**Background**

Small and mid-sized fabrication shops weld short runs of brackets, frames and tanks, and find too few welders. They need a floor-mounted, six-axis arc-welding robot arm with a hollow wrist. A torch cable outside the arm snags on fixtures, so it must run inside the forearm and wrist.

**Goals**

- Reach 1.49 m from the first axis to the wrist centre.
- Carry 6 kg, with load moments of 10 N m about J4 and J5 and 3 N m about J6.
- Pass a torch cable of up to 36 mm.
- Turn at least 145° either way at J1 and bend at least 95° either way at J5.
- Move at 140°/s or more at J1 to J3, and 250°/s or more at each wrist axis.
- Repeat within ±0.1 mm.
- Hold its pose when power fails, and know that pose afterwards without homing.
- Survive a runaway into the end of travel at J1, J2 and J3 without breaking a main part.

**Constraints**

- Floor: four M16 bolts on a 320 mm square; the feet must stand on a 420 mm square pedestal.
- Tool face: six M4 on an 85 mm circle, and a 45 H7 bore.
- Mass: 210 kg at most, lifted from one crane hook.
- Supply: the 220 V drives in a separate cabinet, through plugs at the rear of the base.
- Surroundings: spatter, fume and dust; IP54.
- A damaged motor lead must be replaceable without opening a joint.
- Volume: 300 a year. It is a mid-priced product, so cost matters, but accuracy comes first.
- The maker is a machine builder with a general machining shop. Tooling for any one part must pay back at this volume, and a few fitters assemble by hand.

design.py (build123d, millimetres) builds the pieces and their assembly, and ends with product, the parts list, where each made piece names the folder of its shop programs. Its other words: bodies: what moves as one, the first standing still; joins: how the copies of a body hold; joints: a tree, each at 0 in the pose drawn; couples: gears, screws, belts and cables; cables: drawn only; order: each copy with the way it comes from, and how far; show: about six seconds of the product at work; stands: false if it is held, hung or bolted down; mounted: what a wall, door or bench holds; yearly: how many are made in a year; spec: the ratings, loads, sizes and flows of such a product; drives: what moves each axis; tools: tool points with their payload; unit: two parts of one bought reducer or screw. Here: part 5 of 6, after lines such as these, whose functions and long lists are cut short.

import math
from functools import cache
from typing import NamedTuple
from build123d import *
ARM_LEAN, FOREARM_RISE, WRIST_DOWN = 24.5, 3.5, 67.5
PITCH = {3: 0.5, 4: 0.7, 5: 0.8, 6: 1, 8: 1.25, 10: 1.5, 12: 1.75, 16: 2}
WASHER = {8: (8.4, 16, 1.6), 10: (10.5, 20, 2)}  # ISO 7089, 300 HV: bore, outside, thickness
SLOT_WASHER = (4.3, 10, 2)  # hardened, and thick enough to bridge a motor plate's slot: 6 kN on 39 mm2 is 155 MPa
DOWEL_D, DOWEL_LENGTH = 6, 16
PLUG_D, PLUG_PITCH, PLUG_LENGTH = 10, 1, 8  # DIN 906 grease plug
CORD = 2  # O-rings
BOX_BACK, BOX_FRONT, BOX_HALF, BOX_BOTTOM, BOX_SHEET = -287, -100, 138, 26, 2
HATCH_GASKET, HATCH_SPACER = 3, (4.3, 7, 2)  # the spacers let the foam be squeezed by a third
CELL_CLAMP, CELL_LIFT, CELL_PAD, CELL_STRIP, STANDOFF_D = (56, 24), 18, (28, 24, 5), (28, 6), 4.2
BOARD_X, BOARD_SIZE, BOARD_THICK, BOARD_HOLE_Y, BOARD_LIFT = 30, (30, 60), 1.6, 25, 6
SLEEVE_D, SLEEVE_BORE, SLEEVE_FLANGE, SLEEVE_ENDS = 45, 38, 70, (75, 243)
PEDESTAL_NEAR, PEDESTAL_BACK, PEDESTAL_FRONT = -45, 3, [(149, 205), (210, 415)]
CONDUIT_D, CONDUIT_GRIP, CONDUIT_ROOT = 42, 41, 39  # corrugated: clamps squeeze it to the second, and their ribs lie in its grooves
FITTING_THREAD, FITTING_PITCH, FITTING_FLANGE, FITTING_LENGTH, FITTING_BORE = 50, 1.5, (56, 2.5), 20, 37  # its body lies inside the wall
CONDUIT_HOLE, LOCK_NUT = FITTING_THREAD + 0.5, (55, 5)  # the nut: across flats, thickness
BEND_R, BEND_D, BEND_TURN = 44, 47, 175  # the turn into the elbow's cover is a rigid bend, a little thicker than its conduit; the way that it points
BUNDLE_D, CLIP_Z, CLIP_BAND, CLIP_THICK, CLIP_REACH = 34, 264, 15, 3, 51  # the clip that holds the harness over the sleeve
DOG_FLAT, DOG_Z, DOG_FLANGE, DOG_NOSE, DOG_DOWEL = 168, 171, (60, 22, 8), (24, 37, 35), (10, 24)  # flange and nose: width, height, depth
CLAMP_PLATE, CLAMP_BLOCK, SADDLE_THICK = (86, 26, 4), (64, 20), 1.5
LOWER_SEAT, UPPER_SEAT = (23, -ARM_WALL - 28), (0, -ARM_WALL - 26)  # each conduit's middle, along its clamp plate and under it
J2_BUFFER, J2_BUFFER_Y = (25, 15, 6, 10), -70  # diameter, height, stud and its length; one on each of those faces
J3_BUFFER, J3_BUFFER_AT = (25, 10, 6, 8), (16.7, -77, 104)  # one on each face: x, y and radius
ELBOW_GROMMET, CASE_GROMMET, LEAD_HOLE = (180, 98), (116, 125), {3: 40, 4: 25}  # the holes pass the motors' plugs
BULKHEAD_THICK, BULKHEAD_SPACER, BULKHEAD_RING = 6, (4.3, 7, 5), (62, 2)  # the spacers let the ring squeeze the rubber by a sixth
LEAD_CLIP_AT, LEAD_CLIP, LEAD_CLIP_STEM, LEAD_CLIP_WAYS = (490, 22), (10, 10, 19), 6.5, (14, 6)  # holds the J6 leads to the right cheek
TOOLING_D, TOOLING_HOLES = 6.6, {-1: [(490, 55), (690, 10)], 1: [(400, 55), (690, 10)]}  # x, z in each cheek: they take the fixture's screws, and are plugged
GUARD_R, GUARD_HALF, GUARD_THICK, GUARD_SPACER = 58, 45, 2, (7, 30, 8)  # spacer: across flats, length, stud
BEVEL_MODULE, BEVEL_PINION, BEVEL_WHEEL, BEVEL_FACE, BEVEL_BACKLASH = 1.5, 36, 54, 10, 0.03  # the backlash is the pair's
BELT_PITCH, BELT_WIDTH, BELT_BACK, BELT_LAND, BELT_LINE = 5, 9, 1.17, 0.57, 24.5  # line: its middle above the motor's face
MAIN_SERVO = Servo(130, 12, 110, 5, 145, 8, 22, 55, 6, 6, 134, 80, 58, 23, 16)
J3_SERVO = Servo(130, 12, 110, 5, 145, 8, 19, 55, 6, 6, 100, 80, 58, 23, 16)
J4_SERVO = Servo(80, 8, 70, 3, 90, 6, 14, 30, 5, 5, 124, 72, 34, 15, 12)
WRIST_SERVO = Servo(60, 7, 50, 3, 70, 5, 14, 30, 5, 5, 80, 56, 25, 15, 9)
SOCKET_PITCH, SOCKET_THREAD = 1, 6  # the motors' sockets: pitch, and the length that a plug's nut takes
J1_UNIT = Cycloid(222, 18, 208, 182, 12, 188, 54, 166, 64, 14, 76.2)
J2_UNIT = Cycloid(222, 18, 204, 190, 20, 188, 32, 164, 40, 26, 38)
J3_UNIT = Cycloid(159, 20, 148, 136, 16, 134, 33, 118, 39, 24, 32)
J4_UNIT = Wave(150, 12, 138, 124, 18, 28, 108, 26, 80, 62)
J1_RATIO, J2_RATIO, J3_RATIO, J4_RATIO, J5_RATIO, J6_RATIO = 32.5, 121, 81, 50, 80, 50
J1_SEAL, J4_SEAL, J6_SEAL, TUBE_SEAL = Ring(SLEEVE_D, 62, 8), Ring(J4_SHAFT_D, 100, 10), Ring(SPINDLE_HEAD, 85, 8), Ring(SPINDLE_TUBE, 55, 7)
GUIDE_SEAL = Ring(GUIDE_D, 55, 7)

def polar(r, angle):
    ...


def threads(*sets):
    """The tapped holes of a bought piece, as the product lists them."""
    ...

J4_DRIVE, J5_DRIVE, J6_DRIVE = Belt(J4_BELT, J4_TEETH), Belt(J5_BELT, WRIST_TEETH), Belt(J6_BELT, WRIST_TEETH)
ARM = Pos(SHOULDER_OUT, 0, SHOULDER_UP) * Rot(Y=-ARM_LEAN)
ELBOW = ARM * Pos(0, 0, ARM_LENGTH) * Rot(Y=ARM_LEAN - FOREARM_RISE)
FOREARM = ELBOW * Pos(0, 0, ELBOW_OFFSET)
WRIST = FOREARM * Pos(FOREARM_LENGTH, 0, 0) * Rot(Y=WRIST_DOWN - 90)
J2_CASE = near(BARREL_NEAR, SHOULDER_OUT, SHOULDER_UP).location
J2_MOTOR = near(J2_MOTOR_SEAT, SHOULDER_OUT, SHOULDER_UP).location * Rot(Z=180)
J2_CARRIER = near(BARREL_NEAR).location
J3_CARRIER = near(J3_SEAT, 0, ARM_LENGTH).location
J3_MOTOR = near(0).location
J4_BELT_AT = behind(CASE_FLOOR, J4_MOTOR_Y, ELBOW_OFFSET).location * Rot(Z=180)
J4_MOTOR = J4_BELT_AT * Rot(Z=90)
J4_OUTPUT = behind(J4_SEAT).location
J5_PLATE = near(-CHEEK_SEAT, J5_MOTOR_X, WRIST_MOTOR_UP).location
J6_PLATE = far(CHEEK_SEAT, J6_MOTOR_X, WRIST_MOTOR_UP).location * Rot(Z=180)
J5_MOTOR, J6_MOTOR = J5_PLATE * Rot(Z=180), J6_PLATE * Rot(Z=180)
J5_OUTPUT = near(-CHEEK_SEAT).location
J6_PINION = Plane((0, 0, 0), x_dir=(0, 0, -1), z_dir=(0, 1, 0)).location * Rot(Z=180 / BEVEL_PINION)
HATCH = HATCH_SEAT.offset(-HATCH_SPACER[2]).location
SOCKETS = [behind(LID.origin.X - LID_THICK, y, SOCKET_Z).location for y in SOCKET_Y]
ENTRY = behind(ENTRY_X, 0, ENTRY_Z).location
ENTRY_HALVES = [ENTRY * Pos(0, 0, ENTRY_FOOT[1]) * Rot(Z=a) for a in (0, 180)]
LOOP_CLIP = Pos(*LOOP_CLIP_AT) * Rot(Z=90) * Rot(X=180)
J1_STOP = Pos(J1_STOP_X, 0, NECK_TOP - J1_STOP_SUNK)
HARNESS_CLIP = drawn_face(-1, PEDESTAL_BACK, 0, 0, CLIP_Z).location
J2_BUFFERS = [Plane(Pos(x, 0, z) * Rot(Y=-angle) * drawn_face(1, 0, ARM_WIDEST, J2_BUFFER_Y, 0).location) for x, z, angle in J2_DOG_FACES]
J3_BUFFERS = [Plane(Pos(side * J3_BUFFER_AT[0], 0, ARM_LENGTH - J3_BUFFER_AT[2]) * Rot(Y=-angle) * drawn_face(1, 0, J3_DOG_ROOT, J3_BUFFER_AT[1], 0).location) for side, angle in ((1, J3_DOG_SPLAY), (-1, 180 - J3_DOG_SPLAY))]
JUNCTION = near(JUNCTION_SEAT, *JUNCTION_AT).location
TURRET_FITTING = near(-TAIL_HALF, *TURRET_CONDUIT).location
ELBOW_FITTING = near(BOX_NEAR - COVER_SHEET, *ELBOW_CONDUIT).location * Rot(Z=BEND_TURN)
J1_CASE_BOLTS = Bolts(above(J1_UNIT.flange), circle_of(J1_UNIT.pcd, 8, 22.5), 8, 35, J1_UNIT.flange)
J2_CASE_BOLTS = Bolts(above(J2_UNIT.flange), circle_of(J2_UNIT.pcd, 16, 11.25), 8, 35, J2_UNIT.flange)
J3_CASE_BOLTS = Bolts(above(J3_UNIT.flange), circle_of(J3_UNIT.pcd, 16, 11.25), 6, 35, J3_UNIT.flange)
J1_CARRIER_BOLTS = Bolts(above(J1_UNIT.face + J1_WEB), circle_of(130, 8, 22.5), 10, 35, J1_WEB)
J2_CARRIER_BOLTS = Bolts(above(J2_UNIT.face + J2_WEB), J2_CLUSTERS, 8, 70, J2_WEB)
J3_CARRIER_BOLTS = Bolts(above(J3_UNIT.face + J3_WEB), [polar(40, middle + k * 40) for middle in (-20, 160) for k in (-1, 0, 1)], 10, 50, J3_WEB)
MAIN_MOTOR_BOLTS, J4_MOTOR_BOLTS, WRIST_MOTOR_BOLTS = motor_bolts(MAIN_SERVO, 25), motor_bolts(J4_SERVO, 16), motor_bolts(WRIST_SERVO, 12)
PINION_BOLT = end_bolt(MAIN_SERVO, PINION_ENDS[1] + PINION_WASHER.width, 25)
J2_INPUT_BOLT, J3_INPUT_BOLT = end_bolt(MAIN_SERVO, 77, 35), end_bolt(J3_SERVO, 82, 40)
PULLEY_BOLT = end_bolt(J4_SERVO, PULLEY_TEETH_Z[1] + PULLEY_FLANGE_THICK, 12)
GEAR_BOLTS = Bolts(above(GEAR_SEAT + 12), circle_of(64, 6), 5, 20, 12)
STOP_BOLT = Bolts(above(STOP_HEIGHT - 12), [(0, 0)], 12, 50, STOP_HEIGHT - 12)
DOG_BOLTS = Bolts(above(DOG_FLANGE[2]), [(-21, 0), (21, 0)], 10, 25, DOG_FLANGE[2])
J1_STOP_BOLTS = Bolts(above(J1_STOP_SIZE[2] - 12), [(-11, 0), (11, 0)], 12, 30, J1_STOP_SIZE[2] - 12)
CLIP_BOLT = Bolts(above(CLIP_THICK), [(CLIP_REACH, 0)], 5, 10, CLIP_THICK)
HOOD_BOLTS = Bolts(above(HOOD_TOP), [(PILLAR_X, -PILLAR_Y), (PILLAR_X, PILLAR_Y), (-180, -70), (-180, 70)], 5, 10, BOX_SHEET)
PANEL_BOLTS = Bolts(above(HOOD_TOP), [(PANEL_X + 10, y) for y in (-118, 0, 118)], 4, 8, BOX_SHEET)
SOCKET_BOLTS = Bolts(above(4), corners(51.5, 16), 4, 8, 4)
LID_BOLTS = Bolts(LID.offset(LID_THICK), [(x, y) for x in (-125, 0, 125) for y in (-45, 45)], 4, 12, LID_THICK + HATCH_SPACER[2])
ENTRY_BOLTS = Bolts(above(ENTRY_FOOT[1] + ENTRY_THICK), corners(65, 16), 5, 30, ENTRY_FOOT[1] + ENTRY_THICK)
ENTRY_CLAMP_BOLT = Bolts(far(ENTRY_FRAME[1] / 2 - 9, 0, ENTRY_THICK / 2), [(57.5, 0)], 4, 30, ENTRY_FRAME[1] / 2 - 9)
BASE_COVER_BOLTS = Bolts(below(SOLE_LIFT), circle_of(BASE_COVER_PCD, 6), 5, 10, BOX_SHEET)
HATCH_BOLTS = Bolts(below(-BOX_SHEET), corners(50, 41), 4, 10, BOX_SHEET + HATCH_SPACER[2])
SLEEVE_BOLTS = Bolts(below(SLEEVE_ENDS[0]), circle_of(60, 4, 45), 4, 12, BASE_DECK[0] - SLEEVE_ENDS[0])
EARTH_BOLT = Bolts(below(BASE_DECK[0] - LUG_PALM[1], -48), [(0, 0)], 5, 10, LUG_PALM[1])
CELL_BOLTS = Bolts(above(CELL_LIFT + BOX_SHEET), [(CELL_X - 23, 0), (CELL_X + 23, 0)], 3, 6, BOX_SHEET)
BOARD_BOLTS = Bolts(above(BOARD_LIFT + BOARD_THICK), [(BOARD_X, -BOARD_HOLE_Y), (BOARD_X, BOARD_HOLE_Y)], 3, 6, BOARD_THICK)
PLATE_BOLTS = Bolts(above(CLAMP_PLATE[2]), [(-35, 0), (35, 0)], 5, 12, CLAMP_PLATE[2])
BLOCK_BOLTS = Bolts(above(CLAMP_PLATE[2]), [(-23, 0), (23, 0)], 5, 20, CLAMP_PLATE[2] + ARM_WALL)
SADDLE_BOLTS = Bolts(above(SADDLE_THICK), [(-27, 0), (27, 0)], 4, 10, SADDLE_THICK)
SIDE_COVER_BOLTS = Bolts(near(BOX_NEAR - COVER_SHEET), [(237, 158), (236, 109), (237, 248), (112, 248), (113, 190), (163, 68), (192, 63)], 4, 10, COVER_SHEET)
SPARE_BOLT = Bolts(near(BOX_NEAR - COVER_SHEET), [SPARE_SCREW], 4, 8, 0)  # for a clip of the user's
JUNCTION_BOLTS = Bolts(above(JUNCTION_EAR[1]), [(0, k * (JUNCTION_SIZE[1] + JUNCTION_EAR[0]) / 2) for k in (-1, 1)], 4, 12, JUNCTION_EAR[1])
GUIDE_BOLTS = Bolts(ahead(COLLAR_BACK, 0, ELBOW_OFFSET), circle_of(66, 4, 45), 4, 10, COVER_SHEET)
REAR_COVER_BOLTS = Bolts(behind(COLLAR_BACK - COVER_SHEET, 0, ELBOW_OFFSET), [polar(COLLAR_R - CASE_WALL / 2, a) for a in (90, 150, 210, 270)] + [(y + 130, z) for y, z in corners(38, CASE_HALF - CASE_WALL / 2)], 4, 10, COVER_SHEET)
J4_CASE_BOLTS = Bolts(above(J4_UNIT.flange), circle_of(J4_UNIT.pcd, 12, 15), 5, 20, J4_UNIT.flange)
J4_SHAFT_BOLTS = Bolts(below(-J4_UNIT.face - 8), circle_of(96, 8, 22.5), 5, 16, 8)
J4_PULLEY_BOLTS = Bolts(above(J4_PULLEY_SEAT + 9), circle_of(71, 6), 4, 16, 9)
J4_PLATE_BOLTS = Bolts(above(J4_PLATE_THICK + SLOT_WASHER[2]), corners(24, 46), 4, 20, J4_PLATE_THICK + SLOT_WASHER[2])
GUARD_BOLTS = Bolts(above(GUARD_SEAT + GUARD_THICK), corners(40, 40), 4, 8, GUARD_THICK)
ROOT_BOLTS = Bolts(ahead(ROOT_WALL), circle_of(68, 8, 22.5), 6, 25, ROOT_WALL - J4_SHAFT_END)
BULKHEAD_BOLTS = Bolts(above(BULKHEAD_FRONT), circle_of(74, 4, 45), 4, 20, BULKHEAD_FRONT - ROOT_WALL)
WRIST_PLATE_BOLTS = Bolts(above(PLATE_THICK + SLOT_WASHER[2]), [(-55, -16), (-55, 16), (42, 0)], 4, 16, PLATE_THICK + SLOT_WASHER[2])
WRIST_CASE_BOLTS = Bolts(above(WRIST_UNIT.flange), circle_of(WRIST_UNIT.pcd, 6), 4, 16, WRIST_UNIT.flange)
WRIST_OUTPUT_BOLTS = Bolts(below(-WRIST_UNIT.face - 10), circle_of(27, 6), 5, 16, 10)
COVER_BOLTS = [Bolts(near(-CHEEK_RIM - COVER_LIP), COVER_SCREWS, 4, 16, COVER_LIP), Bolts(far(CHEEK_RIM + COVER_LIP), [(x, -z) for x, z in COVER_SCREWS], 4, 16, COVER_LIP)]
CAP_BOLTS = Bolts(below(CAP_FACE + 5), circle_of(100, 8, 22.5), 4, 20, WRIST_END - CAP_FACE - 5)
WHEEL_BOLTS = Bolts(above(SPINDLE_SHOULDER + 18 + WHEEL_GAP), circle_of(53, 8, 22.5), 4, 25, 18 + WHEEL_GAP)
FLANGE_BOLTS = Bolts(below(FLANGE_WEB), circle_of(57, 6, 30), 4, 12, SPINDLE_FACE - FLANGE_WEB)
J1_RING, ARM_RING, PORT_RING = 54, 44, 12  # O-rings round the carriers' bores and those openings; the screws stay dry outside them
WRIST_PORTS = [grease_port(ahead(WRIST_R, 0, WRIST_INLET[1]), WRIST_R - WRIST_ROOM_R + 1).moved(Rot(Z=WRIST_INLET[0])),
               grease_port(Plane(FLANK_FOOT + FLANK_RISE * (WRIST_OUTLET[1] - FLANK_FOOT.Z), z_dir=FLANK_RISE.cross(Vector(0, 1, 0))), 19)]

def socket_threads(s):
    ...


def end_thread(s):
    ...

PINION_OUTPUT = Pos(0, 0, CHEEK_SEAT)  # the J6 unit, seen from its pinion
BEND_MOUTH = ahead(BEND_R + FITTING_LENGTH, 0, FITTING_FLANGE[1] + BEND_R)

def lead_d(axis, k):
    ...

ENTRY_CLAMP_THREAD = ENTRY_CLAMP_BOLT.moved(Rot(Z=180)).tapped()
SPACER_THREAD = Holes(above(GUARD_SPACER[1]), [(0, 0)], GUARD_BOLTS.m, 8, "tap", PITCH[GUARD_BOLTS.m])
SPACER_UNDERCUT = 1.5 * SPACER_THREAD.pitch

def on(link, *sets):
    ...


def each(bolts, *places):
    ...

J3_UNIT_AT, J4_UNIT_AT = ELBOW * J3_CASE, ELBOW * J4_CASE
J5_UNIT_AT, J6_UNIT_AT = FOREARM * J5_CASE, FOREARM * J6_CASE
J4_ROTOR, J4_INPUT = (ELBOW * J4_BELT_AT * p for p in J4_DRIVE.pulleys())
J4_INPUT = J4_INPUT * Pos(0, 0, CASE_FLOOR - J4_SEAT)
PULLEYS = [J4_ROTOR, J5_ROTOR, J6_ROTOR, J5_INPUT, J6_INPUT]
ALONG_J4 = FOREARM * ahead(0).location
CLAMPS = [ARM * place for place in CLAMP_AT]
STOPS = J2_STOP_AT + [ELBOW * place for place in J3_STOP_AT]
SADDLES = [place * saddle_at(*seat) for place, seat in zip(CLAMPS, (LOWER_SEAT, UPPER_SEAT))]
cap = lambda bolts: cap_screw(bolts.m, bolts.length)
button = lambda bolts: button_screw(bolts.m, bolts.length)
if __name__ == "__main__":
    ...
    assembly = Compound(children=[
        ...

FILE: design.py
        *[place * cap(CLIP_BOLT) for place in each(CLIP_BOLT, HARNESS_CLIP, LOOP_CLIP)],  # Clip screw
        *[place * button(BASE_COVER_BOLTS) for place in BASE_COVER_BOLTS.places()],  # Base cover screw
        *[place * cap(ENTRY_BOLTS) for place in on(ENTRY, ENTRY_BOLTS)],  # Entry screw
        *[place * cap(ENTRY_CLAMP_BOLT) for place in each(ENTRY_CLAMP_BOLT, *ENTRY_HALVES)],  # Entry clamp screw
        *[place * cap(LID_BOLTS) for place in LID_BOLTS.places()],  # Lid screw
        *[place * cap(SLEEVE_BOLTS) for place in SLEEVE_BOLTS.places()],  # Sleeve screw
        *[place * cap(EARTH_BOLT) for place in EARTH_BOLT.places()],  # Earth screw
        *[place * button(GUARD_BOLTS) for place in on(ELBOW * J4_BELT_AT, GUARD_BOLTS)],  # Guard screw
        *[place * cap(J1_STOP_BOLTS) for place in on(J1_STOP, J1_STOP_BOLTS)],  # J1 stop screw
        *[place * button(HOOD_BOLTS) for place in HOOD_BOLTS.places()],  # Hood screw
        *[place * cap(PANEL_BOLTS) for place in PANEL_BOLTS.places()],  # Panel screw
        *[place * cap(SOCKET_BOLTS) for place in each(SOCKET_BOLTS, *SOCKETS)],  # Socket screw
        *[place * cap(HATCH_BOLTS) for place in on(HATCH, HATCH_BOLTS)],  # Hatch screw
        *[place * cap(CELL_BOLTS) for place in on(HATCH, CELL_BOLTS)],  # Cell clamp screw
        *[place * cap(BOARD_BOLTS) for place in on(HATCH, BOARD_BOLTS)],  # Board screw
        *[place * cap(J2_CASE_BOLTS) for place in on(J2_CASE, J2_CASE_BOLTS)],  # J2 case screw
        *[place * Pos(0, 0, WASHER[8][2]) * cap(J2_CARRIER_BOLTS) for place in on(ARM * J2_CARRIER, J2_CARRIER_BOLTS)],  # J2 carrier screw
        *[place * cap(J2_INPUT_BOLT) for place in on(J2_MOTOR, J2_INPUT_BOLT)],  # J2 input screw
        *[place * cap(STOP_BOLT) for place in each(STOP_BOLT, *STOPS)],  # Stop screw
        *[place * button(PLATE_BOLTS) for place in each(PLATE_BOLTS, *CLAMPS)],  # Clamp plate screw
        *[place * button(BLOCK_BOLTS) for place in each(BLOCK_BOLTS, *CLAMPS)],  # Conduit clamp screw
        *[place * cap(SADDLE_BOLTS) for place in each(SADDLE_BOLTS, *SADDLES)],  # Saddle screw
        *[place * cap(J3_CASE_BOLTS) for place in on(J3_UNIT_AT, J3_CASE_BOLTS)],  # J3 case screw
        *[place * Pos(0, 0, WASHER[10][2]) * cap(J3_CARRIER_BOLTS) for place in on(ARM * J3_CARRIER, J3_CARRIER_BOLTS)],  # J3 carrier screw
        *[place * cap(J3_INPUT_BOLT) for place in on(ELBOW * J3_MOTOR, J3_INPUT_BOLT)],  # J3 input screw
        *[place * button(SIDE_COVER_BOLTS) for place in on(ELBOW, SIDE_COVER_BOLTS)],  # Side cover screw
        *[place * button(REAR_COVER_BOLTS) for place in on(ELBOW, REAR_COVER_BOLTS)],  # Rear cover screw
        *[place * button(SPARE_BOLT) for place in on(ELBOW, SPARE_BOLT)],  # Spare screw
        *[place * button(GUIDE_BOLTS) for place in on(ELBOW, GUIDE_BOLTS)],  # Guide screw
        *[place * cap(JUNCTION_BOLTS) for place in on(ELBOW * JUNCTION, JUNCTION_BOLTS)],  # Wrist connector screw
        *[place * cap(J4_CASE_BOLTS) for place in on(J4_UNIT_AT, J4_CASE_BOLTS)],  # J4 case screw
        *[place * cap(J4_SHAFT_BOLTS) for place in on(FOREARM * J4_OUTPUT, J4_SHAFT_BOLTS)],  # J4 shaft screw
        *[place * cap(J4_PULLEY_BOLTS) for place in on(J4_INPUT, J4_PULLEY_BOLTS)],  # J4 pulley screw
        *[place * cap(J4_MOTOR_BOLTS) for place in on(ELBOW * J4_MOTOR, J4_MOTOR_BOLTS)],  # J4 motor screw
        *[place * cap(WRIST_MOTOR_BOLTS) for place in each(WRIST_MOTOR_BOLTS, FOREARM * J5_MOTOR, FOREARM * J6_MOTOR)],  # Wrist motor screw
        *[place * cap(J4_PLATE_BOLTS) for place in on(ELBOW * J4_BELT_AT, J4_PLATE_BOLTS)],  # J4 plate screw
        *[place * cap(WRIST_PLATE_BOLTS) for place in each(WRIST_PLATE_BOLTS, FOREARM * J5_PLATE, FOREARM * J6_PLATE)],  # Motor plate screw
        *[place * cap(PULLEY_BOLT) for place in each(PULLEY_BOLT, *PULLEYS)],  # Pulley screw
        *[place * cap(ROOT_BOLTS) for place in on(FOREARM, ROOT_BOLTS)],  # Root screw
        *[place * cap(BULKHEAD_BOLTS) for place in on(ALONG_J4, BULKHEAD_BOLTS)],  # Bulkhead screw
        *[place * cap(WRIST_CASE_BOLTS) for place in each(WRIST_CASE_BOLTS, J5_UNIT_AT, J6_UNIT_AT)],  # Wrist case screw
        *[place * cap(WRIST_OUTPUT_BOLTS) for place in each(WRIST_OUTPUT_BOLTS, WRIST * J5_OUTPUT, WRIST * J6_PINION * PINION_OUTPUT)],  # Wrist output screw
        *[place * cap(COVER_BOLTS[0]) for place in on(FOREARM, *COVER_BOLTS)],  # Belt cover screw
        *[place * cap(CAP_BOLTS) for place in on(WRIST, CAP_BOLTS)],  # Cap screw
        *[place * cap(WHEEL_BOLTS) for place in on(WRIST, WHEEL_BOLTS)],  # Wheel screw
        *[place * cap(FLANGE_BOLTS) for place in on(WRIST, FLANGE_BOLTS)],  # Flange screw
    ])

# ================================================================ the product
RED, GREY, BLACK = "#e2452c paint", "#45464c paint", "#26272b paint"


def copies(name, last, first=1):
    return [f"{name}-{k}" for k in range(first, last + 1)]


def one(*names):
    return [f"{name}-1" for name in names]


def point(link, *xyz):
    return [round(v, 3) for v in (link * Pos(*xyz)).position]


def way(link, *xyz):
    return [round(a - b, 5) for a, b in zip((link * Pos(*xyz)).position, link.position)]


def made(name, material, finish):
    return name, {"folder": name.lower().replace(" ", "_"), "material": material, "finish": finish}


def bought(name, sold_as, material, finish, grams, *tapped_holes):
    return name, {"bought": sold_as, "material": material, "finish": finish, "grams": grams, **({"threads": threads(*tapped_holes)} if tapped_holes else {})}


def threaded(entry, *listed):
    return entry[0], {**entry[1], "threads": list(listed)}


def axial_thread(male, d, pitch, length):
    return {"male": male, "d": d, "pitch": pitch, "from": [0, 0, 0], "to": [0, 0, -length]}


def motor(name, sold_as, servo, grams):
    return threaded(bought(name, sold_as, STEEL, "#3a3b40 paint", grams), *socket_threads(servo))


def angled_plug(name, servo, poles, grams):
    return threaded(bought(name, f"angled plug M{servo.plug}, keyed, screened, {poles}, IP67", "zinc", BLACK, grams), axial_thread(False, servo.plug, SOCKET_PITCH, SOCKET_THREAD))


def screw(name, bolts, finish="black steel", standard="ISO4762"):
    return name, {"bought": f"{standard} M{bolts.m}x{bolts.length}", "finish": finish}


def seal(name, b, grams):
    return bought(name, f"rotary shaft seal {b.bore} x {b.outer} x {b.width}, type A, nbr", "rubber NBR", "black rubber", grams)


def ring(name, bore):
    return name, {"bought": f"ORING {bore:g}x{CORD}", "material": "rubber NBR", "finish": "black rubber"}


def belt(name, b, grams):
    name, entry = bought(name, f"timing belt round-tooth 5 mm, 9 wide, endless, {b.teeth * BELT_PITCH} long, {b.teeth} teeth", "rubber", "black rubber", grams)
    return name, {**entry, "flexible": True}


SERVO = "AC servo motor {} W 220 V, {} N m at 3000 rpm, {} rpm at most, flange {}, with shaft seal, 24 V brake, absolute encoder and thermistor"
MAIN_MOTOR_NAME, J3_MOTOR_NAME = SERVO.format(2000, 6.4, 4500, 130), SERVO.format(1500, 4.8, 4500, 130)
J4_MOTOR_NAME, WRIST_MOTOR_NAME = SERVO.format(400, 1.27, 6000, 80), SERVO.format(200, 0.64, 6000, 60)
J1_UNIT_NAME = f"cycloidal reducer, hollow, size 50C, {J1_RATIO} to 1, 490 N m, with main bearings and seal"
J2_UNIT_NAME = f"cycloidal reducer, size 80E, {J2_RATIO} to 1, 784 N m, with main bearings, seal and input gear"
J3_UNIT_NAME = f"cycloidal reducer, size 42N, {J3_RATIO} to 1, 412 N m, with main bearings, seal and input gear"
J4_UNIT_NAME = f"strain wave reducer, large-bore unit 32, {J4_RATIO} to 1, 60 N m, bore {J4_UNIT.bore}, with crossed roller bearing"
J5_UNIT_NAME = f"strain wave reducer, flat unit 17 with input shaft, {J5_RATIO} to 1, 22 N m, with crossed roller bearing"
J6_UNIT_NAME = f"strain wave reducer, flat unit 17 with input shaft, {J6_RATIO} to 1, 16 N m, with crossed roller bearing"
J4_BEARING_NAME, PINION_BEARING_NAME = "deep-groove ball bearing 6816-2RS C3, 80 x 100 x 10, sealed", "deep-groove ball bearing 6710-2RS, 50 x 62 x 6, sealed"
J6_BEARING_NAME = "crossed roller bearing 60 x 90 x 13, split outer ring, 24.3 kN"
GEAR_BEARING_NAME = "deep-groove ball bearing 6816, 80 x 100 x 10, open"
SEALANT = "polyurethane seam sealant, from a cartridge"
IRON, ALLOY, BAR, SHEET, STEEL = "cast iron", "aluminium A356", "aluminium 6061-T6", "steel DC01", "alloy steel"

PIECES = dict([
    made("Base", IRON, GREY), made("Turret", "ductile iron", RED), made("Upper arm", ALLOY, RED), made("Elbow housing", ALLOY, RED),
    made("Forearm", ALLOY, RED), made("Wrist housing", ALLOY, RED), made("Right belt cover", ALLOY, GREY), made("Left belt cover", ALLOY, GREY),
    made("Connector box", SHEET, GREY), made("Connector panel", SHEET, GREY), made("Battery hatch", SHEET, GREY), made("Cell clamp", SHEET, "zinc steel"),
    made("Battery board", "FR4", "green"), made("Cable sleeve", "steel C45", "blackened steel"),
    made("Centre gear", "case-hardening steel 16MnCr5", "steel"), made("J1 pinion", "case-hardening steel 16MnCr5", "steel"),
    made("J1 stop", "mild steel S235", BLACK), made("J1 dog", "mild steel S235", RED), made("Stop block", "mild steel S235", RED),
    made("Clamp plate", "mild steel S235", RED), made("Lower conduit clamp", BAR, "black anodised aluminium"), made("Upper conduit clamp", BAR, "black anodised aluminium"),
    made("Elbow side cover", "aluminium 5052-H32", RED), made("Elbow rear cover", "aluminium 5052-H32", RED),
    made("J4 motor plate", "mild steel S235", "zinc steel"), made("Wrist motor plate", "mild steel S235", "zinc steel"),
    made("J4 pulley", BAR, "black anodised aluminium"), made("Motor pulley", BAR, "anodised aluminium"), made("Wrist pulley", BAR, "anodised aluminium"), made("Pulley flange", "mild steel S235", "zinc steel"),
    made("Hatch gasket", "foam", "black foam"), made("Belt guard", SHEET, "zinc steel"), made("Bevel shim", "stainless steel 304", "steel"),
    made("J4 shaft", "steel C45", "blackened steel"), made("J4 liner", "acetal (POM)", "white plastic"), made("Spindle", "alloy steel 42CrMo4", "steel"),
    made("Bearing cap", BAR, RED), made("Tool flange", "steel C45", "blackened steel"),
    made("Sleeve bush", "acetal (POM)", "black plastic"), made("J1 buffer", "rubber NBR", "black rubber"), made("J4 bulkhead", "rubber NBR", "black rubber"),
    made("Guide tube", "stainless steel 304", "steel"), made("Guide flange", BAR, "black anodised aluminium"),
    made("Tube flange", "stainless steel 304", "steel"), made("Bulkhead ring", SHEET, "zinc steel"), made("Pinion shim", "stainless steel 304", "steel"),
    made("Base cover", SHEET, GREY), made("Connector lid", "mild steel S235", GREY), made("Lid gasket", "foam", "black foam"),
    motor("Main motor", MAIN_MOTOR_NAME, MAIN_SERVO, 6300), bought("Main rotor", MAIN_MOTOR_NAME, STEEL, "steel", 1700, end_thread(MAIN_SERVO)),
    motor("J3 motor", J3_MOTOR_NAME, J3_SERVO, 4700), bought("J3 rotor", J3_MOTOR_NAME, STEEL, "steel", 1300, end_thread(J3_SERVO)),
    motor("J4 motor", J4_MOTOR_NAME, J4_SERVO, 2200), bought("J4 rotor", J4_MOTOR_NAME, STEEL, "steel", 600, end_thread(J4_SERVO)),
    motor("Wrist motor", WRIST_MOTOR_NAME, WRIST_SERVO, 900), bought("Wrist rotor", WRIST_MOTOR_NAME, STEEL, "steel", 280, end_thread(WRIST_SERVO)),
    bought("J1 reducer case", J1_UNIT_NAME, STEEL, "grey steel", 3700), bought("J1 reducer carrier", J1_UNIT_NAME, STEEL, "steel", 9700, J1_CARRIER_BOLTS.tapped()),
    bought("J1 reducer input", J1_UNIT_NAME, STEEL, "steel", 1200, GEAR_BOLTS.tapped()),
    bought("J2 reducer case", J2_UNIT_NAME, STEEL, RED, 3700), bought("J2 reducer carrier", J2_UNIT_NAME, STEEL, RED, 9050, J2_CARRIER_BOLTS.tapped()), bought("J2 reducer input", J2_UNIT_NAME, STEEL, "steel", 350),
    bought("J3 reducer case", J3_UNIT_NAME, STEEL, RED, 2000), bought("J3 reducer carrier", J3_UNIT_NAME, STEEL, RED, 4050, J3_CARRIER_BOLTS.tapped()), bought("J3 reducer input", J3_UNIT_NAME, STEEL, "steel", 250),
    bought("J4 reducer case", J4_UNIT_NAME, STEEL, "grey steel", 1150), bought("J4 reducer output", J4_UNIT_NAME, STEEL, "steel", 1300, J4_SHAFT_BOLTS.tapped()),
    bought("J4 wave generator", J4_UNIT_NAME, STEEL, "steel", 650, J4_PULLEY_BOLTS.tapped()),
    *[entry for axis, name in (("J5", J5_UNIT_NAME), ("J6", J6_UNIT_NAME)) for entry in (
        bought(f"{axis} reducer case", name, STEEL, "grey steel", 370), bought(f"{axis} reducer output", name, STEEL, "steel", 160, WRIST_OUTPUT_BOLTS.tapped()),
        bought(f"{axis} wave generator", name, STEEL, "steel", 120, end_thread(WRIST_SERVO)))],
    bought("Bevel pinion", f"straight bevel gear, module {BEVEL_MODULE}, {BEVEL_PINION} teeth, case-hardened and lapped", STEEL, "steel", 240),
    bought("Bevel wheel", f"straight bevel gear, module {BEVEL_MODULE}, {BEVEL_WHEEL} teeth, case-hardened and lapped", STEEL, "steel", 490),
    *[bought(f"{name} {side} ring", sold_as, "bearing steel", "ground steel", grams) for name, sold_as, grams in (
        ("Gear bearing", GEAR_BEARING_NAME, 75), ("J4 bearing", J4_BEARING_NAME, 75), ("Pinion bearing", PINION_BEARING_NAME, 18), ("J6 bearing", J6_BEARING_NAME, 150)) for side in ("outer", "inner")],
    belt("J4 belt", J4_DRIVE, 15), belt("J5 belt", J5_DRIVE, 25), belt("J6 belt", J6_DRIVE, 21),
    seal("J1 seal", J1_SEAL, 22), seal("J4 seal", J4_SEAL, 62), seal("J6 seal", J6_SEAL, 30), seal("Tube seal", TUBE_SEAL, 12), seal("Guide seal", GUIDE_SEAL, 14),
    *[ring(f"{axis} case O-ring", u.pilot_d - 2 * CORD) for axis, u in (("J1", J1_UNIT), ("J2", J2_UNIT), ("J3", J3_UNIT))],
    ring("J1 carrier O-ring", J1_RING), ring("Arm carrier O-ring", ARM_RING), ring("Port O-ring", PORT_RING), ring("Sleeve O-ring", SLEEVE_D), ring("Main motor O-ring", MAIN_SERVO.pilot + 2),
    bought("Power socket", "heavy-duty connector, bulkhead housing 16B with one lever and keyed modular crimp insert, 9 poles 40 A, 24 poles 10 A and earth, 400 V, IP65", "aluminium", "grey paint", 320),
    bought("Encoder socket", "heavy-duty connector, bulkhead housing 16B with one lever and keyed modular crimp insert, 48 poles 10 A and screen, IP65", "aluminium", "grey paint", 290),
    angled_plug("Main power plug", MAIN_SERVO, "3 poles 30 A, earth and 2 poles for the brake", 130), angled_plug("Main encoder plug", MAIN_SERVO, "12 signal poles", 120),
    angled_plug("Small power plug", WRIST_SERVO, "3 poles 14 A, earth and 2 poles for the brake", 35), angled_plug("Small encoder plug", WRIST_SERVO, "12 signal poles", 35),
    bought("Wrist connector", "rectangular connector with mounting ears, socket and latched plug, keyed, 32 crimp poles 10 A, 250 V", "PA6-GF30", "black plastic", 45),
    bought("Socket gasket", "flange gasket for bulkhead housing 16B, NBR", "rubber NBR", "black rubber", 3),
    bought("Encoder cell", "lithium cell ER14505, 3.6 V 2.4 Ah, not rechargeable, with lead and plug", "steel", "#1f6fb5 plastic", 19),
    threaded(bought("Conduit fitting", f"bulkhead fitting M{FITTING_THREAD}x{FITTING_PITCH} for corrugated conduit {CONDUIT_D}, with locking rib and gasket, IP66", "PA6", "#45464c plastic", 18),
             axial_thread(True, FITTING_THREAD, FITTING_PITCH, FITTING_LENGTH)),

    threaded(bought("Conduit bend", f"90 degree bend fitting M{FITTING_THREAD}x{FITTING_PITCH} for corrugated conduit {CONDUIT_D}, with locking rib and gasket, IP66", "PA6", "#45464c plastic", 82),
             axial_thread(True, FITTING_THREAD, FITTING_PITCH, FITTING_LENGTH)),
    threaded(bought("Lock nut", f"gland lock nut M{FITTING_THREAD}x{FITTING_PITCH}, {LOCK_NUT[0]} across flats, brass", "brass", "nickel", 28), axial_thread(False, FITTING_THREAD, FITTING_PITCH, LOCK_NUT[1])),
    bought("Conduit saddle", f"two-hole saddle with bead, for corrugated conduit {CONDUIT_D}", "steel", "zinc steel", 22),
    bought("Harness clip", f"rubber-lined steel cable clip {BUNDLE_D}, band {CLIP_BAND}, with long tab", "steel", "zinc steel", 25),
    bought("Blanking plug", f"push-in rubber plug, hole {TOOLING_D}", "rubber", "#e2452c rubber", 0.4),
    bought("Lead clip", f"push-in clip for two cables of 6 and 5, hole {LEAD_CLIP_STEM}", "PA6", "black plastic", 2),
    *[bought(f"J{axis} lead grommet", f"split rubber grommet, hole {LEAD_HOLE[axis]}, for two cables of {lead_d(axis, 0)} and {lead_d(axis, 1)}", "rubber", "black rubber", grams) for axis, grams in ((3, 11), (4, 4))],
    *[threaded(bought(name, "polyurethane buffer {} x {} on a steel plate with stud M{} x {}".format(*size), "rubber", "#e2452c rubber", grams), axial_thread(True, size[2], PITCH[size[2]], size[3]))
      for name, size, grams in (("J2 buffer", J2_BUFFER, 16), ("J3 buffer", J3_BUFFER, 13))],
    ("Snap ring", {**bought("Snap ring", "snap ring for shafts SW 50, 1.5 thick, groove 48.8", "spring steel", "black steel", 4)[1], "flexible": True}),
    bought("Entry frame", "half of a split cable entry frame, size 24B, with brass thread insert, IP54", "PA6-GF30", "black plastic", 42, ENTRY_CLAMP_THREAD),
    bought("Entry block", "slit rubber inserts for a cable entry frame of size 24B, 13 ways, strain relief to EN 62444", "rubber", "black rubber", 70),
    bought("Entry gasket", "flange gasket for a cable entry frame of size 24B, closed-cell EPDM", "foam", "black foam", 2),
    bought("Box trim", "self-adhesive EPDM edge trim, U-section for sheet of 2, cut to 500", "rubber EPDM", "#45464c rubber", 14),
    bought("Lead sleeve", "thin-wall elastomer heat-shrink sleeve, 76 to 38, adhesive-lined", "rubber", "black rubber", 14),
    ("Loop tie", {**bought("Loop tie", "nylon cable tie, 2.5 wide", "PA6", "black plastic", 0.3)[1], "flexible": True}),
    bought("Bulkhead spacer", "steel spacer {} x {} x {}".format(*BULKHEAD_SPACER), "steel", "zinc steel", 0.9),
    bought("Slot washer", "thick washer {} x {} x {}, hardened".format(*SLOT_WASHER), "steel", "black steel", 1),
    bought("Cell pad", "self-adhesive EPDM foam pad {} x {} x {}".format(*CELL_PAD), "foam", "black foam", 1),
    bought("Cell strip", "self-adhesive EPDM foam tape {1} x {1}, {0} long".format(*CELL_STRIP), "foam", "black foam", 0.2),
    bought("Hatch spacer", "steel spacer {} x {} x {}".format(*HATCH_SPACER), "steel", "zinc steel", 0.4),
    bought("Box sealant", SEALANT, "rubber", "#45464c rubber", 12), bought("Hood sealant", SEALANT, "rubber", "#45464c rubber", 1),
    bought("Earth lug", "bare ring terminal 4 mm2, M5", "copper, tinned", "tin", 1.5),
    bought("Pinion washer", "shaft end washer 6.6 x 30 x 5, hardened", "steel", "black steel", 26),
    ("Guard spacer", {"bought": "male-female hexagon standoff M4 x 30 + 8, 7 across flats, brass", "material": "brass", "finish": "brass", "grams": 10.82,
                      "threads": [*threads(SPACER_THREAD), {"male": True, "d": GUARD_BOLTS.m, "pitch": SPACER_THREAD.pitch, "from": [0, 0, -SPACER_UNDERCUT], "to": [0, 0, -GUARD_SPACER[2]]}]}),
    ("Grease plug", {"bought": "screw plug DIN906 M10x1, steel, hexagon socket 5", "material": "steel", "finish": RED, "grams": 4, "threads": [axial_thread(True, PLUG_D, PLUG_PITCH, PLUG_LENGTH)]}),
    ("Dowel", {"bought": f"ISO2338 {DOWEL_D}x{DOWEL_LENGTH}"}), ("Dog dowel", {"bought": "ISO2338 {}x{}".format(*DOG_DOWEL)}), ("Clinch nut", {"bought": "CLINCH M4"}),
    ("J2 carrier washer", {"bought": f"ISO7089 M{J2_CARRIER_BOLTS.m}", "finish": RED}), ("J3 carrier washer", {"bought": f"ISO7089 M{J3_CARRIER_BOLTS.m}", "finish": RED}),
    ("Board standoff", {"bought": f"STANDOFF M3x{BOARD_LIFT + BOX_SHEET}"}), ("Cell standoff", {"bought": f"STANDOFF M3x{CELL_LIFT + BOX_SHEET}"}),
    screw("J1 carrier screw", J1_CARRIER_BOLTS), screw("J1 case screw", J1_CASE_BOLTS), screw("Centre gear screw", GEAR_BOLTS), screw("Pinion screw", PINION_BOLT),
    screw("Main motor screw", MAIN_MOTOR_BOLTS), screw("Dog screw", DOG_BOLTS, RED), screw("Sleeve screw", SLEEVE_BOLTS), screw("Earth screw", EARTH_BOLT, "zinc steel"),
    screw("Guard screw", GUARD_BOLTS, "black steel", "ISO7380"), screw("J1 stop screw", J1_STOP_BOLTS), screw("Hood screw", HOOD_BOLTS, "black steel", "ISO7380"), screw("Panel screw", PANEL_BOLTS),
    screw("Socket screw", SOCKET_BOLTS), screw("Hatch screw", HATCH_BOLTS), screw("Cell clamp screw", CELL_BOLTS), screw("Board screw", BOARD_BOLTS),
    screw("J2 case screw", J2_CASE_BOLTS, RED), screw("J2 carrier screw", J2_CARRIER_BOLTS, RED), screw("J2 input screw", J2_INPUT_BOLT), screw("Stop screw", STOP_BOLT, RED),
    screw("Clamp plate screw", PLATE_BOLTS, RED, "ISO7380"), screw("Conduit clamp screw", BLOCK_BOLTS, RED, "ISO7380"), screw("J3 case screw", J3_CASE_BOLTS, RED), screw("J3 carrier screw", J3_CARRIER_BOLTS, RED),
    screw("J3 input screw", J3_INPUT_BOLT), screw("Side cover screw", SIDE_COVER_BOLTS, RED, "ISO7380"), screw("Rear cover screw", REAR_COVER_BOLTS, RED, "ISO7380"), screw("J4 case screw", J4_CASE_BOLTS),
    screw("J4 shaft screw", J4_SHAFT_BOLTS), screw("J4 pulley screw", J4_PULLEY_BOLTS), screw("J4 motor screw", J4_MOTOR_BOLTS), screw("Wrist motor screw", WRIST_MOTOR_BOLTS),
    screw("J4 plate screw", J4_PLATE_BOLTS), screw("Motor plate screw", WRIST_PLATE_BOLTS), screw("Pulley screw", PULLEY_BOLT), screw("Root screw", ROOT_BOLTS),
    screw("Wrist case screw", WRIST_CASE_BOLTS), screw("Wrist output screw", WRIST_OUTPUT_BOLTS), screw("Belt cover screw", COVER_BOLTS[0]), screw("Cap screw", CAP_BOLTS),
    screw("Wheel screw", WHEEL_BOLTS), screw("Flange screw", FLANGE_BOLTS), screw("Clip screw", CLIP_BOLT), screw("Saddle screw", SADDLE_BOLTS), screw("Wrist connector screw", JUNCTION_BOLTS),
    screw("Guide screw", GUIDE_BOLTS, "black steel", "ISO7380"), screw("Spare screw", SPARE_BOLT, RED, "ISO7380"),
    screw("Base cover screw", BASE_COVER_BOLTS, "black steel", "ISO7380"), screw("Entry screw", ENTRY_BOLTS), screw("Entry clamp screw", ENTRY_CLAMP_BOLT), screw("Lid screw", LID_BOLTS), screw("Bulkhead screw", BULKHEAD_BOLTS),
])

BODIES = {
    "base": one("Base"),
    "turret": [*one("Turret", "J1 reducer case", "J1 case O-ring", "J1 seal", "J1 dog", "J2 reducer case", "J2 case O-ring"), *copies("Main motor", 2), *copies("Main motor O-ring", 2),
               *one("Gear bearing outer ring", "Dog dowel", "Harness clip", "Clip screw", "Conduit fitting", "Lock nut"), *copies("Main power plug", 2), *copies("Main encoder plug", 2),
               *copies("Main motor screw", 8), *copies("J1 case screw", 8), *copies("J2 case screw", 16), *copies("Dog screw", 2), *copies("Stop block", 2), *copies("Stop screw", 2), *copies("Grease plug", 4, 2)],
    "J1 input": [*one("J1 reducer input", "Centre gear", "Gear bearing inner ring"), *copies("Centre gear screw", 6)],
    "J1 rotor": one("Main rotor", "J1 pinion", "Pinion washer", "Pinion screw"),
    "J2 rotor": ["Main rotor-2", *one("J2 reducer input", "J2 input screw")],
    "upper arm": [*one("Upper arm", "J2 reducer carrier", "J3 reducer carrier", "Lower conduit clamp", "Upper conduit clamp"), *copies("Arm carrier O-ring", 2), *copies("Port O-ring", 3, 2), *copies("J2 carrier screw", 18),
                  *copies("J3 carrier screw", 6), *copies("Clamp plate", 2), *copies("Clamp plate screw", 4), *copies("Conduit clamp screw", 4), *copies("Dowel", 3, 2), *copies("Grease plug", 6, 5),
                  *copies("J2 carrier washer", 18), *copies("J3 carrier washer", 6), *copies("J2 buffer", 2), *copies("J3 buffer", 2), *copies("Conduit saddle", 2), *copies("Saddle screw", 4)],
    "elbow": [*one("Elbow housing", "J3 reducer case", "J3 case O-ring", "J3 motor", "Elbow side cover", "Elbow rear cover", "Guide flange", "Guide seal", "J4 reducer case", "J4 motor", "J4 motor plate",
                   "J4 belt", "Belt guard", "J4 bearing outer ring", "J4 seal", "J3 lead grommet", "J4 lead grommet", "Wrist connector", "Spare screw", "Small power plug", "Small encoder plug"),
              "Conduit bend-1", "Lock nut-2", "Clinch nut-14", "Loop tie-1", *copies("Slot washer", 4), "Main power plug-3", "Main encoder plug-3", *copies("Guide screw", 4), *copies("Wrist connector screw", 2),
              "Grease plug-7", "Main motor O-ring-3", *copies("J3 case screw", 16), *copies("Main motor screw", 12, 9), *copies("Stop block", 4, 3), *copies("Stop screw", 4, 3),
              *copies("Side cover screw", 7), *copies("Rear cover screw", 8), *copies("J4 case screw", 12), *copies("J4 motor screw", 4), *copies("J4 plate screw", 4), *copies("Guard spacer", 4), *copies("Guard screw", 4)],
    "J3 rotor": one("J3 rotor", "J3 reducer input", "J3 input screw"),
    "J4 input": [*one("J4 wave generator", "J4 pulley"), *copies("J4 pulley screw", 6)],
    "J4 rotor": one("J4 rotor", "Motor pulley", "Pulley flange", "Pulley screw"),
    "forearm": [*one("Forearm", "J4 reducer output", "J4 shaft", "J4 liner", "J4 bearing inner ring", "Right belt cover", "Left belt cover", "J5 belt", "J6 belt", "J5 reducer case", "J6 reducer case"), "Dowel-4",
                *copies("J4 shaft screw", 8), *copies("Root screw", 8), *copies("Wrist motor", 2), *copies("Wrist motor plate", 2), *copies("Wrist motor screw", 8), *copies("Motor plate screw", 6),
                *copies("Wrist case screw", 12), *copies("Belt cover screw", 12), *one("J4 bulkhead", "Lead clip"), *copies("Blanking plug", 4), *copies("Small power plug", 3, 2), *copies("Small encoder plug", 3, 2),
                *one("Guide tube", "Tube flange", "Lead sleeve", "Bulkhead ring"), *copies("Bulkhead spacer", 4), *copies("Bulkhead screw", 4), *copies("Slot washer", 10, 5)],
    "J5 rotor": ["Wrist rotor-1", "Motor pulley-2", "Pulley flange-2", "Pulley screw-2"],
    "J6 rotor": ["Wrist rotor-2", "Motor pulley-3", "Pulley flange-3", "Pulley screw-3"],
    "J5 input": ["J5 wave generator-1", "Wrist pulley-1", "Pulley flange-4", "Pulley screw-4"],
    "J6 input": ["J6 wave generator-1", "Wrist pulley-2", "Pulley flange-5", "Pulley screw-5"],
    "wrist": [*one("Wrist housing", "J5 reducer output", "Pinion bearing outer ring", "J6 bearing outer ring", "Bearing cap", "J6 seal", "Tube seal"), *copies("Wrist output screw", 6), *copies("Cap screw", 8), *copies("Grease plug", 9, 8)],
    "J6 pinion": [*one("Bevel pinion", "Pinion shim", "J6 reducer output", "Pinion bearing inner ring", "Snap ring"), *copies("Wrist output screw", 12, 7)],
    "flange": [*one("Spindle", "Bevel wheel", "Bevel shim", "J6 bearing inner ring", "Tool flange"), "Dowel-5", *copies("Wheel screw", 8), *copies("Flange screw", 6)],
}

HERE = Location()
UP, DOWN, NEAR, FAR, BACK, FRONT = [0, 0, 1], [0, 0, -1], [0, -1, 0], [0, 1, 0], [-1, 0, 0], [1, 0, 0]
AHEAD, BEHIND, TOOLWARD, CABLEWARD = way(FOREARM, 1, 0, 0), way(FOREARM, -1, 0, 0), way(WRIST, 0, 0, -1), way(WRIST, 0, 0, 1)
J3_BENT = ARM_LEAN - FOREARM_RISE  # from square to the upper arm


def hinge(name, carrier, moves, link, axis, *limits):
    return {"name": name, "type": "hinge", "on": carrier, "moves": moves, "at": point(link, 0, 0, 0), "axis": axis, **({"range": list(limits)} if limits else {})}


def put(names, direction=None, travel=0):
    return {"put": [n if n[0] == "@" or n.rsplit("-", 1)[-1].isdigit() else f"{n}-1" for n in ([names] if isinstance(names, str) else names)], **({"from": direction, "travel": travel} if direction else {})}


def group(name, *steps):
    return {"group": name, "steps": list(steps)}


def cycloid(axis):
    return [f"{axis} reducer {part}" for part in ("case", "carrier", "input")]


def wave(axis):
    return [f"{axis} reducer case", f"{axis} reducer output", f"{axis} wave generator"]


def rings(name):
    return [f"{name} outer ring", f"{name} inner ring"]


def plugs(axis):
    size, k = ("Main", axis) if axis <= 3 else ("Small", axis - 3)
    return [f"{size} power plug-{k}", f"{size} encoder plug-{k}"]


def by_moves(link, names, *moves):
    """Straight moves in a link's frame, from the place outward."""
    return {**put(names), "path": [way(link, *move) for move in moves]}


def wrist_drive(axis, k, out, inward):
    """Motor, pulleys and belt go into a cheek from outside."""
    return [
        group(f"{axis} motor", put([f"Wrist motor-{k}", f"Wrist rotor-{k}"]), put(f"Wrist motor plate-{k}", out, 40), put(copies("Wrist motor screw", 4 * k, 4 * k - 3), inward, 100)),
        put(f"@{axis} motor", out, 160), put(copies("Slot washer", 3 * k + 4, 3 * k + 2), out, 40), put(copies("Motor plate screw", 3 * k, 3 * k - 2), out, 50),
        put([f"Motor pulley-{k + 1}", f"Wrist pulley-{k}"], out, 50), put(f"{axis} belt", out, 30),
        put([f"Pulley flange-{k + 1}", f"Pulley flange-{k + 3}"], out, 20), put([f"Pulley screw-{k + 1}", f"Pulley screw-{k + 3}"], out, 30)]


# To change a lead later, the lid and the entry frame come off from behind, and the new lead is drawn in by the old one; the hood stays on.
ORDER = [
    group("J1 reducer", put(cycloid("J1")), put("Centre gear", UP, 30), put(copies("Centre gear screw", 6), UP, 40), put(rings("Gear bearing"), UP, 20),
          put("J1 case O-ring", UP, 80), put(["J1 carrier O-ring", "Port O-ring-1", "Dowel-1"], DOWN, 20)),
    group("connector panel", put("Connector panel"), put(copies("Clinch nut", 7, 5), DOWN, 10), put(copies("Clinch nut", 13, 8), FRONT, 10)),
    group("connector box", put("Connector box"), put(copies("Clinch nut", 4), NEAR, 10), put("@connector panel", BACK, 170), put(copies("Panel screw", 3), UP, 20)),
    group("base", put("Base"), put("Grease plug-1", FAR, 20), put(["Sleeve O-ring", "Earth lug"], DOWN, 100), put("Cable sleeve", DOWN, 260), put([*copies("Sleeve screw", 4), "Earth screw"], DOWN, 100), put("Sleeve bush-1", DOWN, 100),
          put(copies("Blanking plug", 8, 5), UP, 80), put("@connector box", BACK, 200), put([*copies("Hood screw", 4), "J1 stop"], UP, 30), put([*copies("J1 stop screw", 2), "J1 buffer"], UP, 40),
          {**put("Box sealant"), "in_place": "poured"}, {**put("Hood sealant"), "in_place": "poured"}),
    group("J1", put("Turret"), by_moves(HERE, "Lock nut-1", (0, 32, 0), (24, 0, 0), (0, 0, -90)), put("Conduit fitting-1", NEAR, 30),
          put("J1 seal", DOWN, 90), put("@J1 reducer", DOWN, 80), put(copies("J1 case screw", 8), DOWN, 80), put("@base", DOWN, 160), put(copies("J1 carrier screw", 8), DOWN, 130)),
    put("@J1"),
    by_moves(HERE, "Sleeve bush-2", (0, 0, 34), (-230, 0, 0)),
    put("Dog dowel", FRONT, 30), put("J1 dog", FRONT, 40), put(copies("Dog screw", 2), FRONT, 50), put(copies("Grease plug", 4, 2), UP, 140),
    group("J2 reducer", put(cycloid("J2")), put("J2 case O-ring", FAR, 60), put(["Arm carrier O-ring-1", "Port O-ring-2", "Dowel-2"], NEAR, 20)),
    put("@J2 reducer", NEAR, 200), put(copies("J2 case screw", 16), NEAR, 60), put("Main motor O-ring-2", FAR, 60), put(["Main motor-2", "Main rotor-2"], FAR, 120), put(copies("Main motor screw", 8, 5), FAR, 220),
    put("J2 input screw", NEAR, 60), put(copies("Stop block", 2), NEAR, 40), put(copies("Stop screw", 2), NEAR, 60),
    group("upper arm", put("Upper arm"), put(copies("Grease plug", 6, 5), NEAR, 110),
          *[put(f"{axis} buffer-{k}", way(ARM * face.location, 0, 0, 1), 30) for axis, faces in (("J2", J2_BUFFERS), ("J3", J3_BUFFERS)) for k, face in enumerate(faces, 1)]),
    put("@upper arm", NEAR, 120), put(copies("J2 carrier washer", 18), NEAR, 110), put(copies("J2 carrier screw", 18), NEAR, 180),
    group("J3 reducer", put(cycloid("J3")), put("J3 case O-ring", FAR, 60), put(["Arm carrier O-ring-2", "Port O-ring-3", "Dowel-3"], NEAR, 20)),
    group("J4 shaft", put("J4 shaft"), put("J4 liner", BEHIND, 20)),
    group("J4 reducer", put(wave("J4")), put("@J4 shaft", AHEAD, 100), put(copies("J4 shaft screw", 8), AHEAD, 120), put("J4 pulley", BEHIND, 30), put(copies("J4 pulley screw", 6), BEHIND, 30)),
    group("elbow", put("Elbow housing"), put("@J3 reducer", NEAR, 160), put(copies("J3 case screw", 16), NEAR, 60), put("Main motor O-ring-3", FAR, 60), put(["J3 motor", "J3 rotor"], FAR, 90),
          put(copies("Main motor screw", 12, 9), FAR, 170), put("J3 input screw", NEAR, 80), put(copies("Stop block", 4, 3), NEAR, 40), put(copies("Stop screw", 4, 3), NEAR, 60),
          put("Grease plug-7", way(ELBOW, 0, 0, -1), 20), put("Wrist connector", NEAR, 70), put(copies("Wrist connector screw", 2), NEAR, 80),
          put("@J4 reducer", BEHIND, 230), put(copies("J4 case screw", 12), BEHIND, 100), put(rings("J4 bearing"), AHEAD, 40), put(["J4 seal", "Dowel-4"], AHEAD, 30),
          put("J4 motor plate", BEHIND, 70), put(copies("Slot washer", 4), BEHIND, 70), put(copies("J4 plate screw", 4), BEHIND, 80), put(["J4 motor", "J4 rotor"], AHEAD, 60), put(copies("J4 motor screw", 4), AHEAD, 170),
          put("Motor pulley-1", BEHIND, 70), put("J4 belt", BEHIND, 50), put("Pulley flange-1", BEHIND, 40), put("Pulley screw-1", BEHIND, 50)),
    put("@elbow", FAR, 80), put(copies("J3 carrier washer", 6), NEAR, 100), put(copies("J3 carrier screw", 6), NEAR, 150),
    put("Forearm", AHEAD, 40), put(copies("Root screw", 8), AHEAD, 60),
    # The wrist's four leads are laid along the guide tube on the bench, and go through J4 with it.
    group("guide tube", put("Guide tube"), put("Tube flange", AHEAD, 30), put("Lead sleeve", BEHIND, 240), put("J4 bulkhead", AHEAD, 30), put(copies("Bulkhead spacer", 4), AHEAD, 20), put("Bulkhead ring", AHEAD, 30)),
    put("@guide tube", AHEAD, 740), put(copies("Bulkhead screw", 4), AHEAD, 60), by_moves(FOREARM, "Lead clip", (0, 22, 0), (0, 0, -100)),
    put(copies("Blanking plug", 2), NEAR, 50), put(copies("Blanking plug", 4, 3), FAR, 50),
    put("Wrist housing", AHEAD, 160), *[put(f"Grease plug-{k}", way(WRIST * port.plane.location, 0, 0, 1), 30) for k, port in enumerate(WRIST_PORTS, 8)],
    put(wave("J5"), NEAR, 60), put(copies("Wrist case screw", 6), NEAR, 50), put(copies("Wrist output screw", 6), FAR, 180),
    group("spindle", put("Spindle"), put(rings("J6 bearing"), CABLEWARD, 130), put("Bevel shim", CABLEWARD, 120), put("Bevel wheel", CABLEWARD, 120), put(copies("Wheel screw", 8), CABLEWARD, 110)),
    put("@spindle", TOOLWARD, 140), put("Tube seal", CABLEWARD, 30),
    group("bearing cap", put("Bearing cap"), put("J6 seal", TOOLWARD, 20)),
    put("@bearing cap", TOOLWARD, 40), put([*copies("Cap screw", 8), "Dowel-5"], TOOLWARD, 40), put("Tool flange", TOOLWARD, 20), put(copies("Flange screw", 6), TOOLWARD, 40),
    group("bevel pinion", put("Bevel pinion"), put(rings("Pinion bearing"), FAR, 20), put("Snap ring", FAR, 10)),
    group("J6 reducer", put(wave("J6")), put("Pinion shim", NEAR, 10), put("@bevel pinion", NEAR, 20), put(copies("Wrist output screw", 12, 7), NEAR, 40)),
    put("@J6 reducer", FAR, 80), put(copies("Wrist case screw", 12, 7), FAR, 50),
    *wrist_drive("J5", 1, NEAR, FAR), *wrist_drive("J6", 2, FAR, NEAR),
    by_moves(FOREARM, plugs(5), (-7, 0, 0), (0, 0, -46), (50, 0, 0), (0, 0, -90)), by_moves(FOREARM, plugs(6), (8, 0, 0), (0, 0, -130)),
    put("Right belt cover", NEAR, 30), put(copies("Belt cover screw", 6), NEAR, 30), put("Left belt cover", FAR, 30), put(copies("Belt cover screw", 12, 7), FAR, 30),
    # On the bench, the arm's eight leads are drawn through the side cover's bend and both conduits, and the saddles are closed round the conduits.
    group("side cover", put("Elbow side cover"), put("Clinch nut-14", FAR, 10), put(["Conduit bend", "Spare screw"], NEAR, 30), put("Lock nut-2", FAR, 30)),
    *[group(f"{end} clamp", put(f"{end} conduit clamp"), put(f"Conduit saddle-{k}", FAR, 30), put(copies("Saddle screw", 2 * k, 2 * k - 1), FAR, 30)) for k, end in ((1, "Lower"), (2, "Upper"))],
    # That harness is let down through the upper arm, and its clamps are screwed fast from outside.
    put("@Lower clamp", way(CLAMPS[0], 0, -1, 0), 90), by_moves(CLAMPS[1], "@Upper clamp", (0, 60, 0), (0, 0, 70)),
    put(copies("Clamp plate", 2), NEAR, 10), put([*copies("Clamp plate screw", 4), *copies("Conduit clamp screw", 4)], NEAR, 30),
    # Its upper ends go to J3, J4 and the wrist connector; the wrist's leads are laid in their loop behind the guard, and plugged in.
    put(copies("Guard spacer", 4), BEHIND, 70), put("Belt guard", BEHIND, 50), put(copies("Guard screw", 4), BEHIND, 30), {**put("Loop tie"), "in_place": "tied"},
    put(plugs(3), AHEAD, 30), put(plugs(4), way(ELBOW, 0, 0, 1), 30), put("J3 lead grommet", FAR, 20), put("J4 lead grommet", way(ELBOW, 0, 0, 1), 20),
    group("rear cover", put("Guide flange"), put("Guide seal", AHEAD, 20), put("Elbow rear cover", AHEAD, 20), put(copies("Guide screw", 4), AHEAD, 30)),
    put("@rear cover", BEHIND, 30), put(copies("Rear cover screw", 8), BEHIND, 20), put("@side cover", NEAR, 30), put(copies("Side cover screw", 7), NEAR, 20),
    # Its lower ends are fed through the turret, and with the leads of J1 and J2 down the sleeve, round the loop and out through the open box.
    put(plugs(2), BACK, 30), by_moves(HERE, "Harness clip-1", (-6, 0, 0), (0, 0, 20), (-220, 0, 0)), put("Clip screw-1", way(HARNESS_CLIP, 0, 0, 1), 30), put("Harness clip-2", DOWN, 60), put("Clip screw-2", DOWN, 60),
    group("J1 motor", put(["Main motor-1", "Main rotor-1"]), put(["Main motor O-ring-1", "J1 pinion"], DOWN, 70), put("Pinion washer", DOWN, 10), put("Pinion screw", DOWN, 30)),
    by_moves(HERE, "@J1 motor", (0, 0, 50), (-10, 0, 0), (0, 0, 30), (-120, 0, 0)), put(copies("Main motor screw", 4), UP, 200), put(plugs(1), FAR, 40),
    # Behind the box the entry frame is closed round all thirteen leads and slid home; then their contacts are clicked into the sockets on the lid.
    group("entry", put("Entry block"), put("Entry frame-1", DOWN, 30), put("Entry frame-2", UP, 30), put("Entry clamp screw-1", DOWN, 50), put("Entry clamp screw-2", UP, 50), put("Entry gasket", FRONT, 10)),
    by_moves(HERE, "@entry", (-10, 0, 0), (0, 0, 16), (-130, 0, 0)), put(copies("Entry screw", 4), BACK, 140),
    group("connector lid", put("Connector lid"), put(copies("Socket gasket", 2), BACK, 10), put(["Power socket", "Encoder socket"], BACK, 60), put(copies("Socket screw", 8), BACK, 50)),
    put("Lid gasket", BACK, 50), put(copies("Hatch spacer", 10, 5), BACK, 50), put("@connector lid", BACK, 70), put(copies("Lid screw", 6), BACK, 60), put("Box trim", BACK, 20),
    put("Base cover", DOWN, 20), put(copies("Base cover screw", 6), DOWN, 30),
    group("cell clamp", put("Cell clamp"), put("Cell pad", FAR, 10)),
    group("battery hatch", put("Battery hatch"), put([*copies("Board standoff", 2), *copies("Cell standoff", 2)], FAR, 25), put(copies("Cell strip", 4), NEAR, 20), put("Encoder cell-1", NEAR, 20), put("Encoder cell-2", NEAR, 20),
          put("@cell clamp", NEAR, 20), put("Battery board", NEAR, 20),
          put([*copies("Cell clamp screw", 2), *copies("Board screw", 2)], NEAR, 30)),
    put("Hatch gasket", FAR, 40), put(copies("Hatch spacer", 4), FAR, 40), put("@battery hatch", FAR, 60), put(copies("Hatch screw", 4), FAR, 50),
]


# ---------------------------------------------------------------- harness
def route(body, link, *points):
    return [(body, Vector(point(link, *p))) for p in points]


def beside(path, across, over):
    """The path moved sideways without twist: one lead of a bundle."""
    out, side = [], Vector(0, 1, 0)
    for (body, p), t in zip(path, headings(path)):
        side = (side - t * side.dot(t)).normalized()
        out.append((body, p + side * across + t.cross(side) * over))
    return out


def headings(path):
    """At each point, the tangent of the arc through it and its neighbours."""
    steps = [(b - a) / (b - a).length ** 2 for (_, a), (_, b) in zip(path, path[1:])]
    return [(a + b).normalized() for a, b in zip([steps[0], *steps], [*steps, steps[-1]])]


def cable(d, finish, path):
    return {"d": d, "finish": finish, "through": [[body, [round(v, 1) for v in p], [round(v, 3) for v in t]] for (body, p), t in zip(path, headings(path))]}


IN_FITTING = [(0, 0, z) for z in (3 - FITTING_LENGTH, -6, FITTING_FLANGE[1])]
IN_BEND = [(BEND_R - x, 0, FITTING_FLANGE[1] + z) for x, z in (polar(BEND_R, a) for a in (60, 30))]
IN_CLAMPS = [route("upper arm", place, *[(x, k * CLAMP_BLOCK[1] / 2, z) for k in (-1, 0, 1)]) for place, (x, z) in zip(CLAMPS, (LOWER_SEAT, UPPER_SEAT))]
# Both conduits are of the soft polyurethane kind that is sold for robots; they leave their fittings and clamps straight, and their loops have radii of 90 and 115
LOWER_CONDUIT = [*route("turret", TURRET_FITTING, *IN_FITTING), *route("turret", HERE, (-74, -225, 217), (-73, -260, 260), (-62, -279, 311)),
                 *route("upper arm", ARM, (-166, -290, -25), (-115, -290, -3), (-65, -268, 6), (-27, -231, 20), (-8, -196, 59)), *IN_CLAMPS[0]]
UPPER_CONDUIT = [*IN_CLAMPS[1], *route("upper arm", ARM, (-20, -190, 571), (-13, -195, 620)), *route("elbow", ELBOW, (-10, -194, 63), (17, -196, 106), (59, -201, 133)),
                 *route("elbow", ELBOW * ELBOW_FITTING * BEND_MOUTH.location, *[(0, 0, -k * FITTING_LENGTH / 2) for k in range(3)])]
# Where each lead lies in the bundle that rises through J1, power first; those of J3 to J6 keep their places about TRUNK_MIDDLE up to the elbow
BUNDLE = {1: ((-10, -2), (-12, 8)), 2: ((-3, 10), (6, 13)), 3: ((2, -4.5), (-6, -12)), 4: ((11, 2), (13, -6)), 5: ((8, -11), (1, -14)), 6: ((4.5, 4.5), (12, 8))}
TRUNK_MIDDLE = (4, -3)
# From the turret's clip down the sleeve, and round a slack loop on the base cover: 0.5 m to the base's clip, for 165 degrees either way
J1_LOOP = [*route("turret", HERE, (0, 0, CLIP_Z + CLIP_BAND / 2), (0, 0, CLIP_Z - CLIP_BAND / 2), (0, 0, 225)),
           *route("base", HERE, (0, 0, 110), (0, 0, 78), (4, 0, 55), (16, 0, 37), (35, 0, 26), (56, 1, 23), (90, 15, 23), (104, 49, 23), (90, 83, 23), (55, 97, 25)),
           *route("base", LOOP_CLIP, *[(0, k * CLIP_BAND / 2, PEDESTAL_BACK) for k in (1, -1)]), *route("base", HERE, (-40, 88, 30), (-68, 62, 38))]
TRUNK = [*route("turret", HERE, (*TRUNK_MIDDLE, CLIP_Z - CLIP_BAND / 2), (*TRUNK_MIDDLE, CLIP_Z + CLIP_BAND / 2), (14, -2, 298), (40, -2, 312), (70, -12, 304), (84, -38, 284), (83, -70, 268), (79, -86, 243), (68, -95, 217),
                (38, -116, 204), (2, -116, 205), (-32, -108, 205), (-61, -118, 202)),
         *LOWER_CONDUIT, *route("upper arm", ARM, (-42, -170, 300)), *UPPER_CONDUIT, *route("elbow", ELBOW * ELBOW_FITTING, *IN_BEND, *IN_FITTING[::-1])]
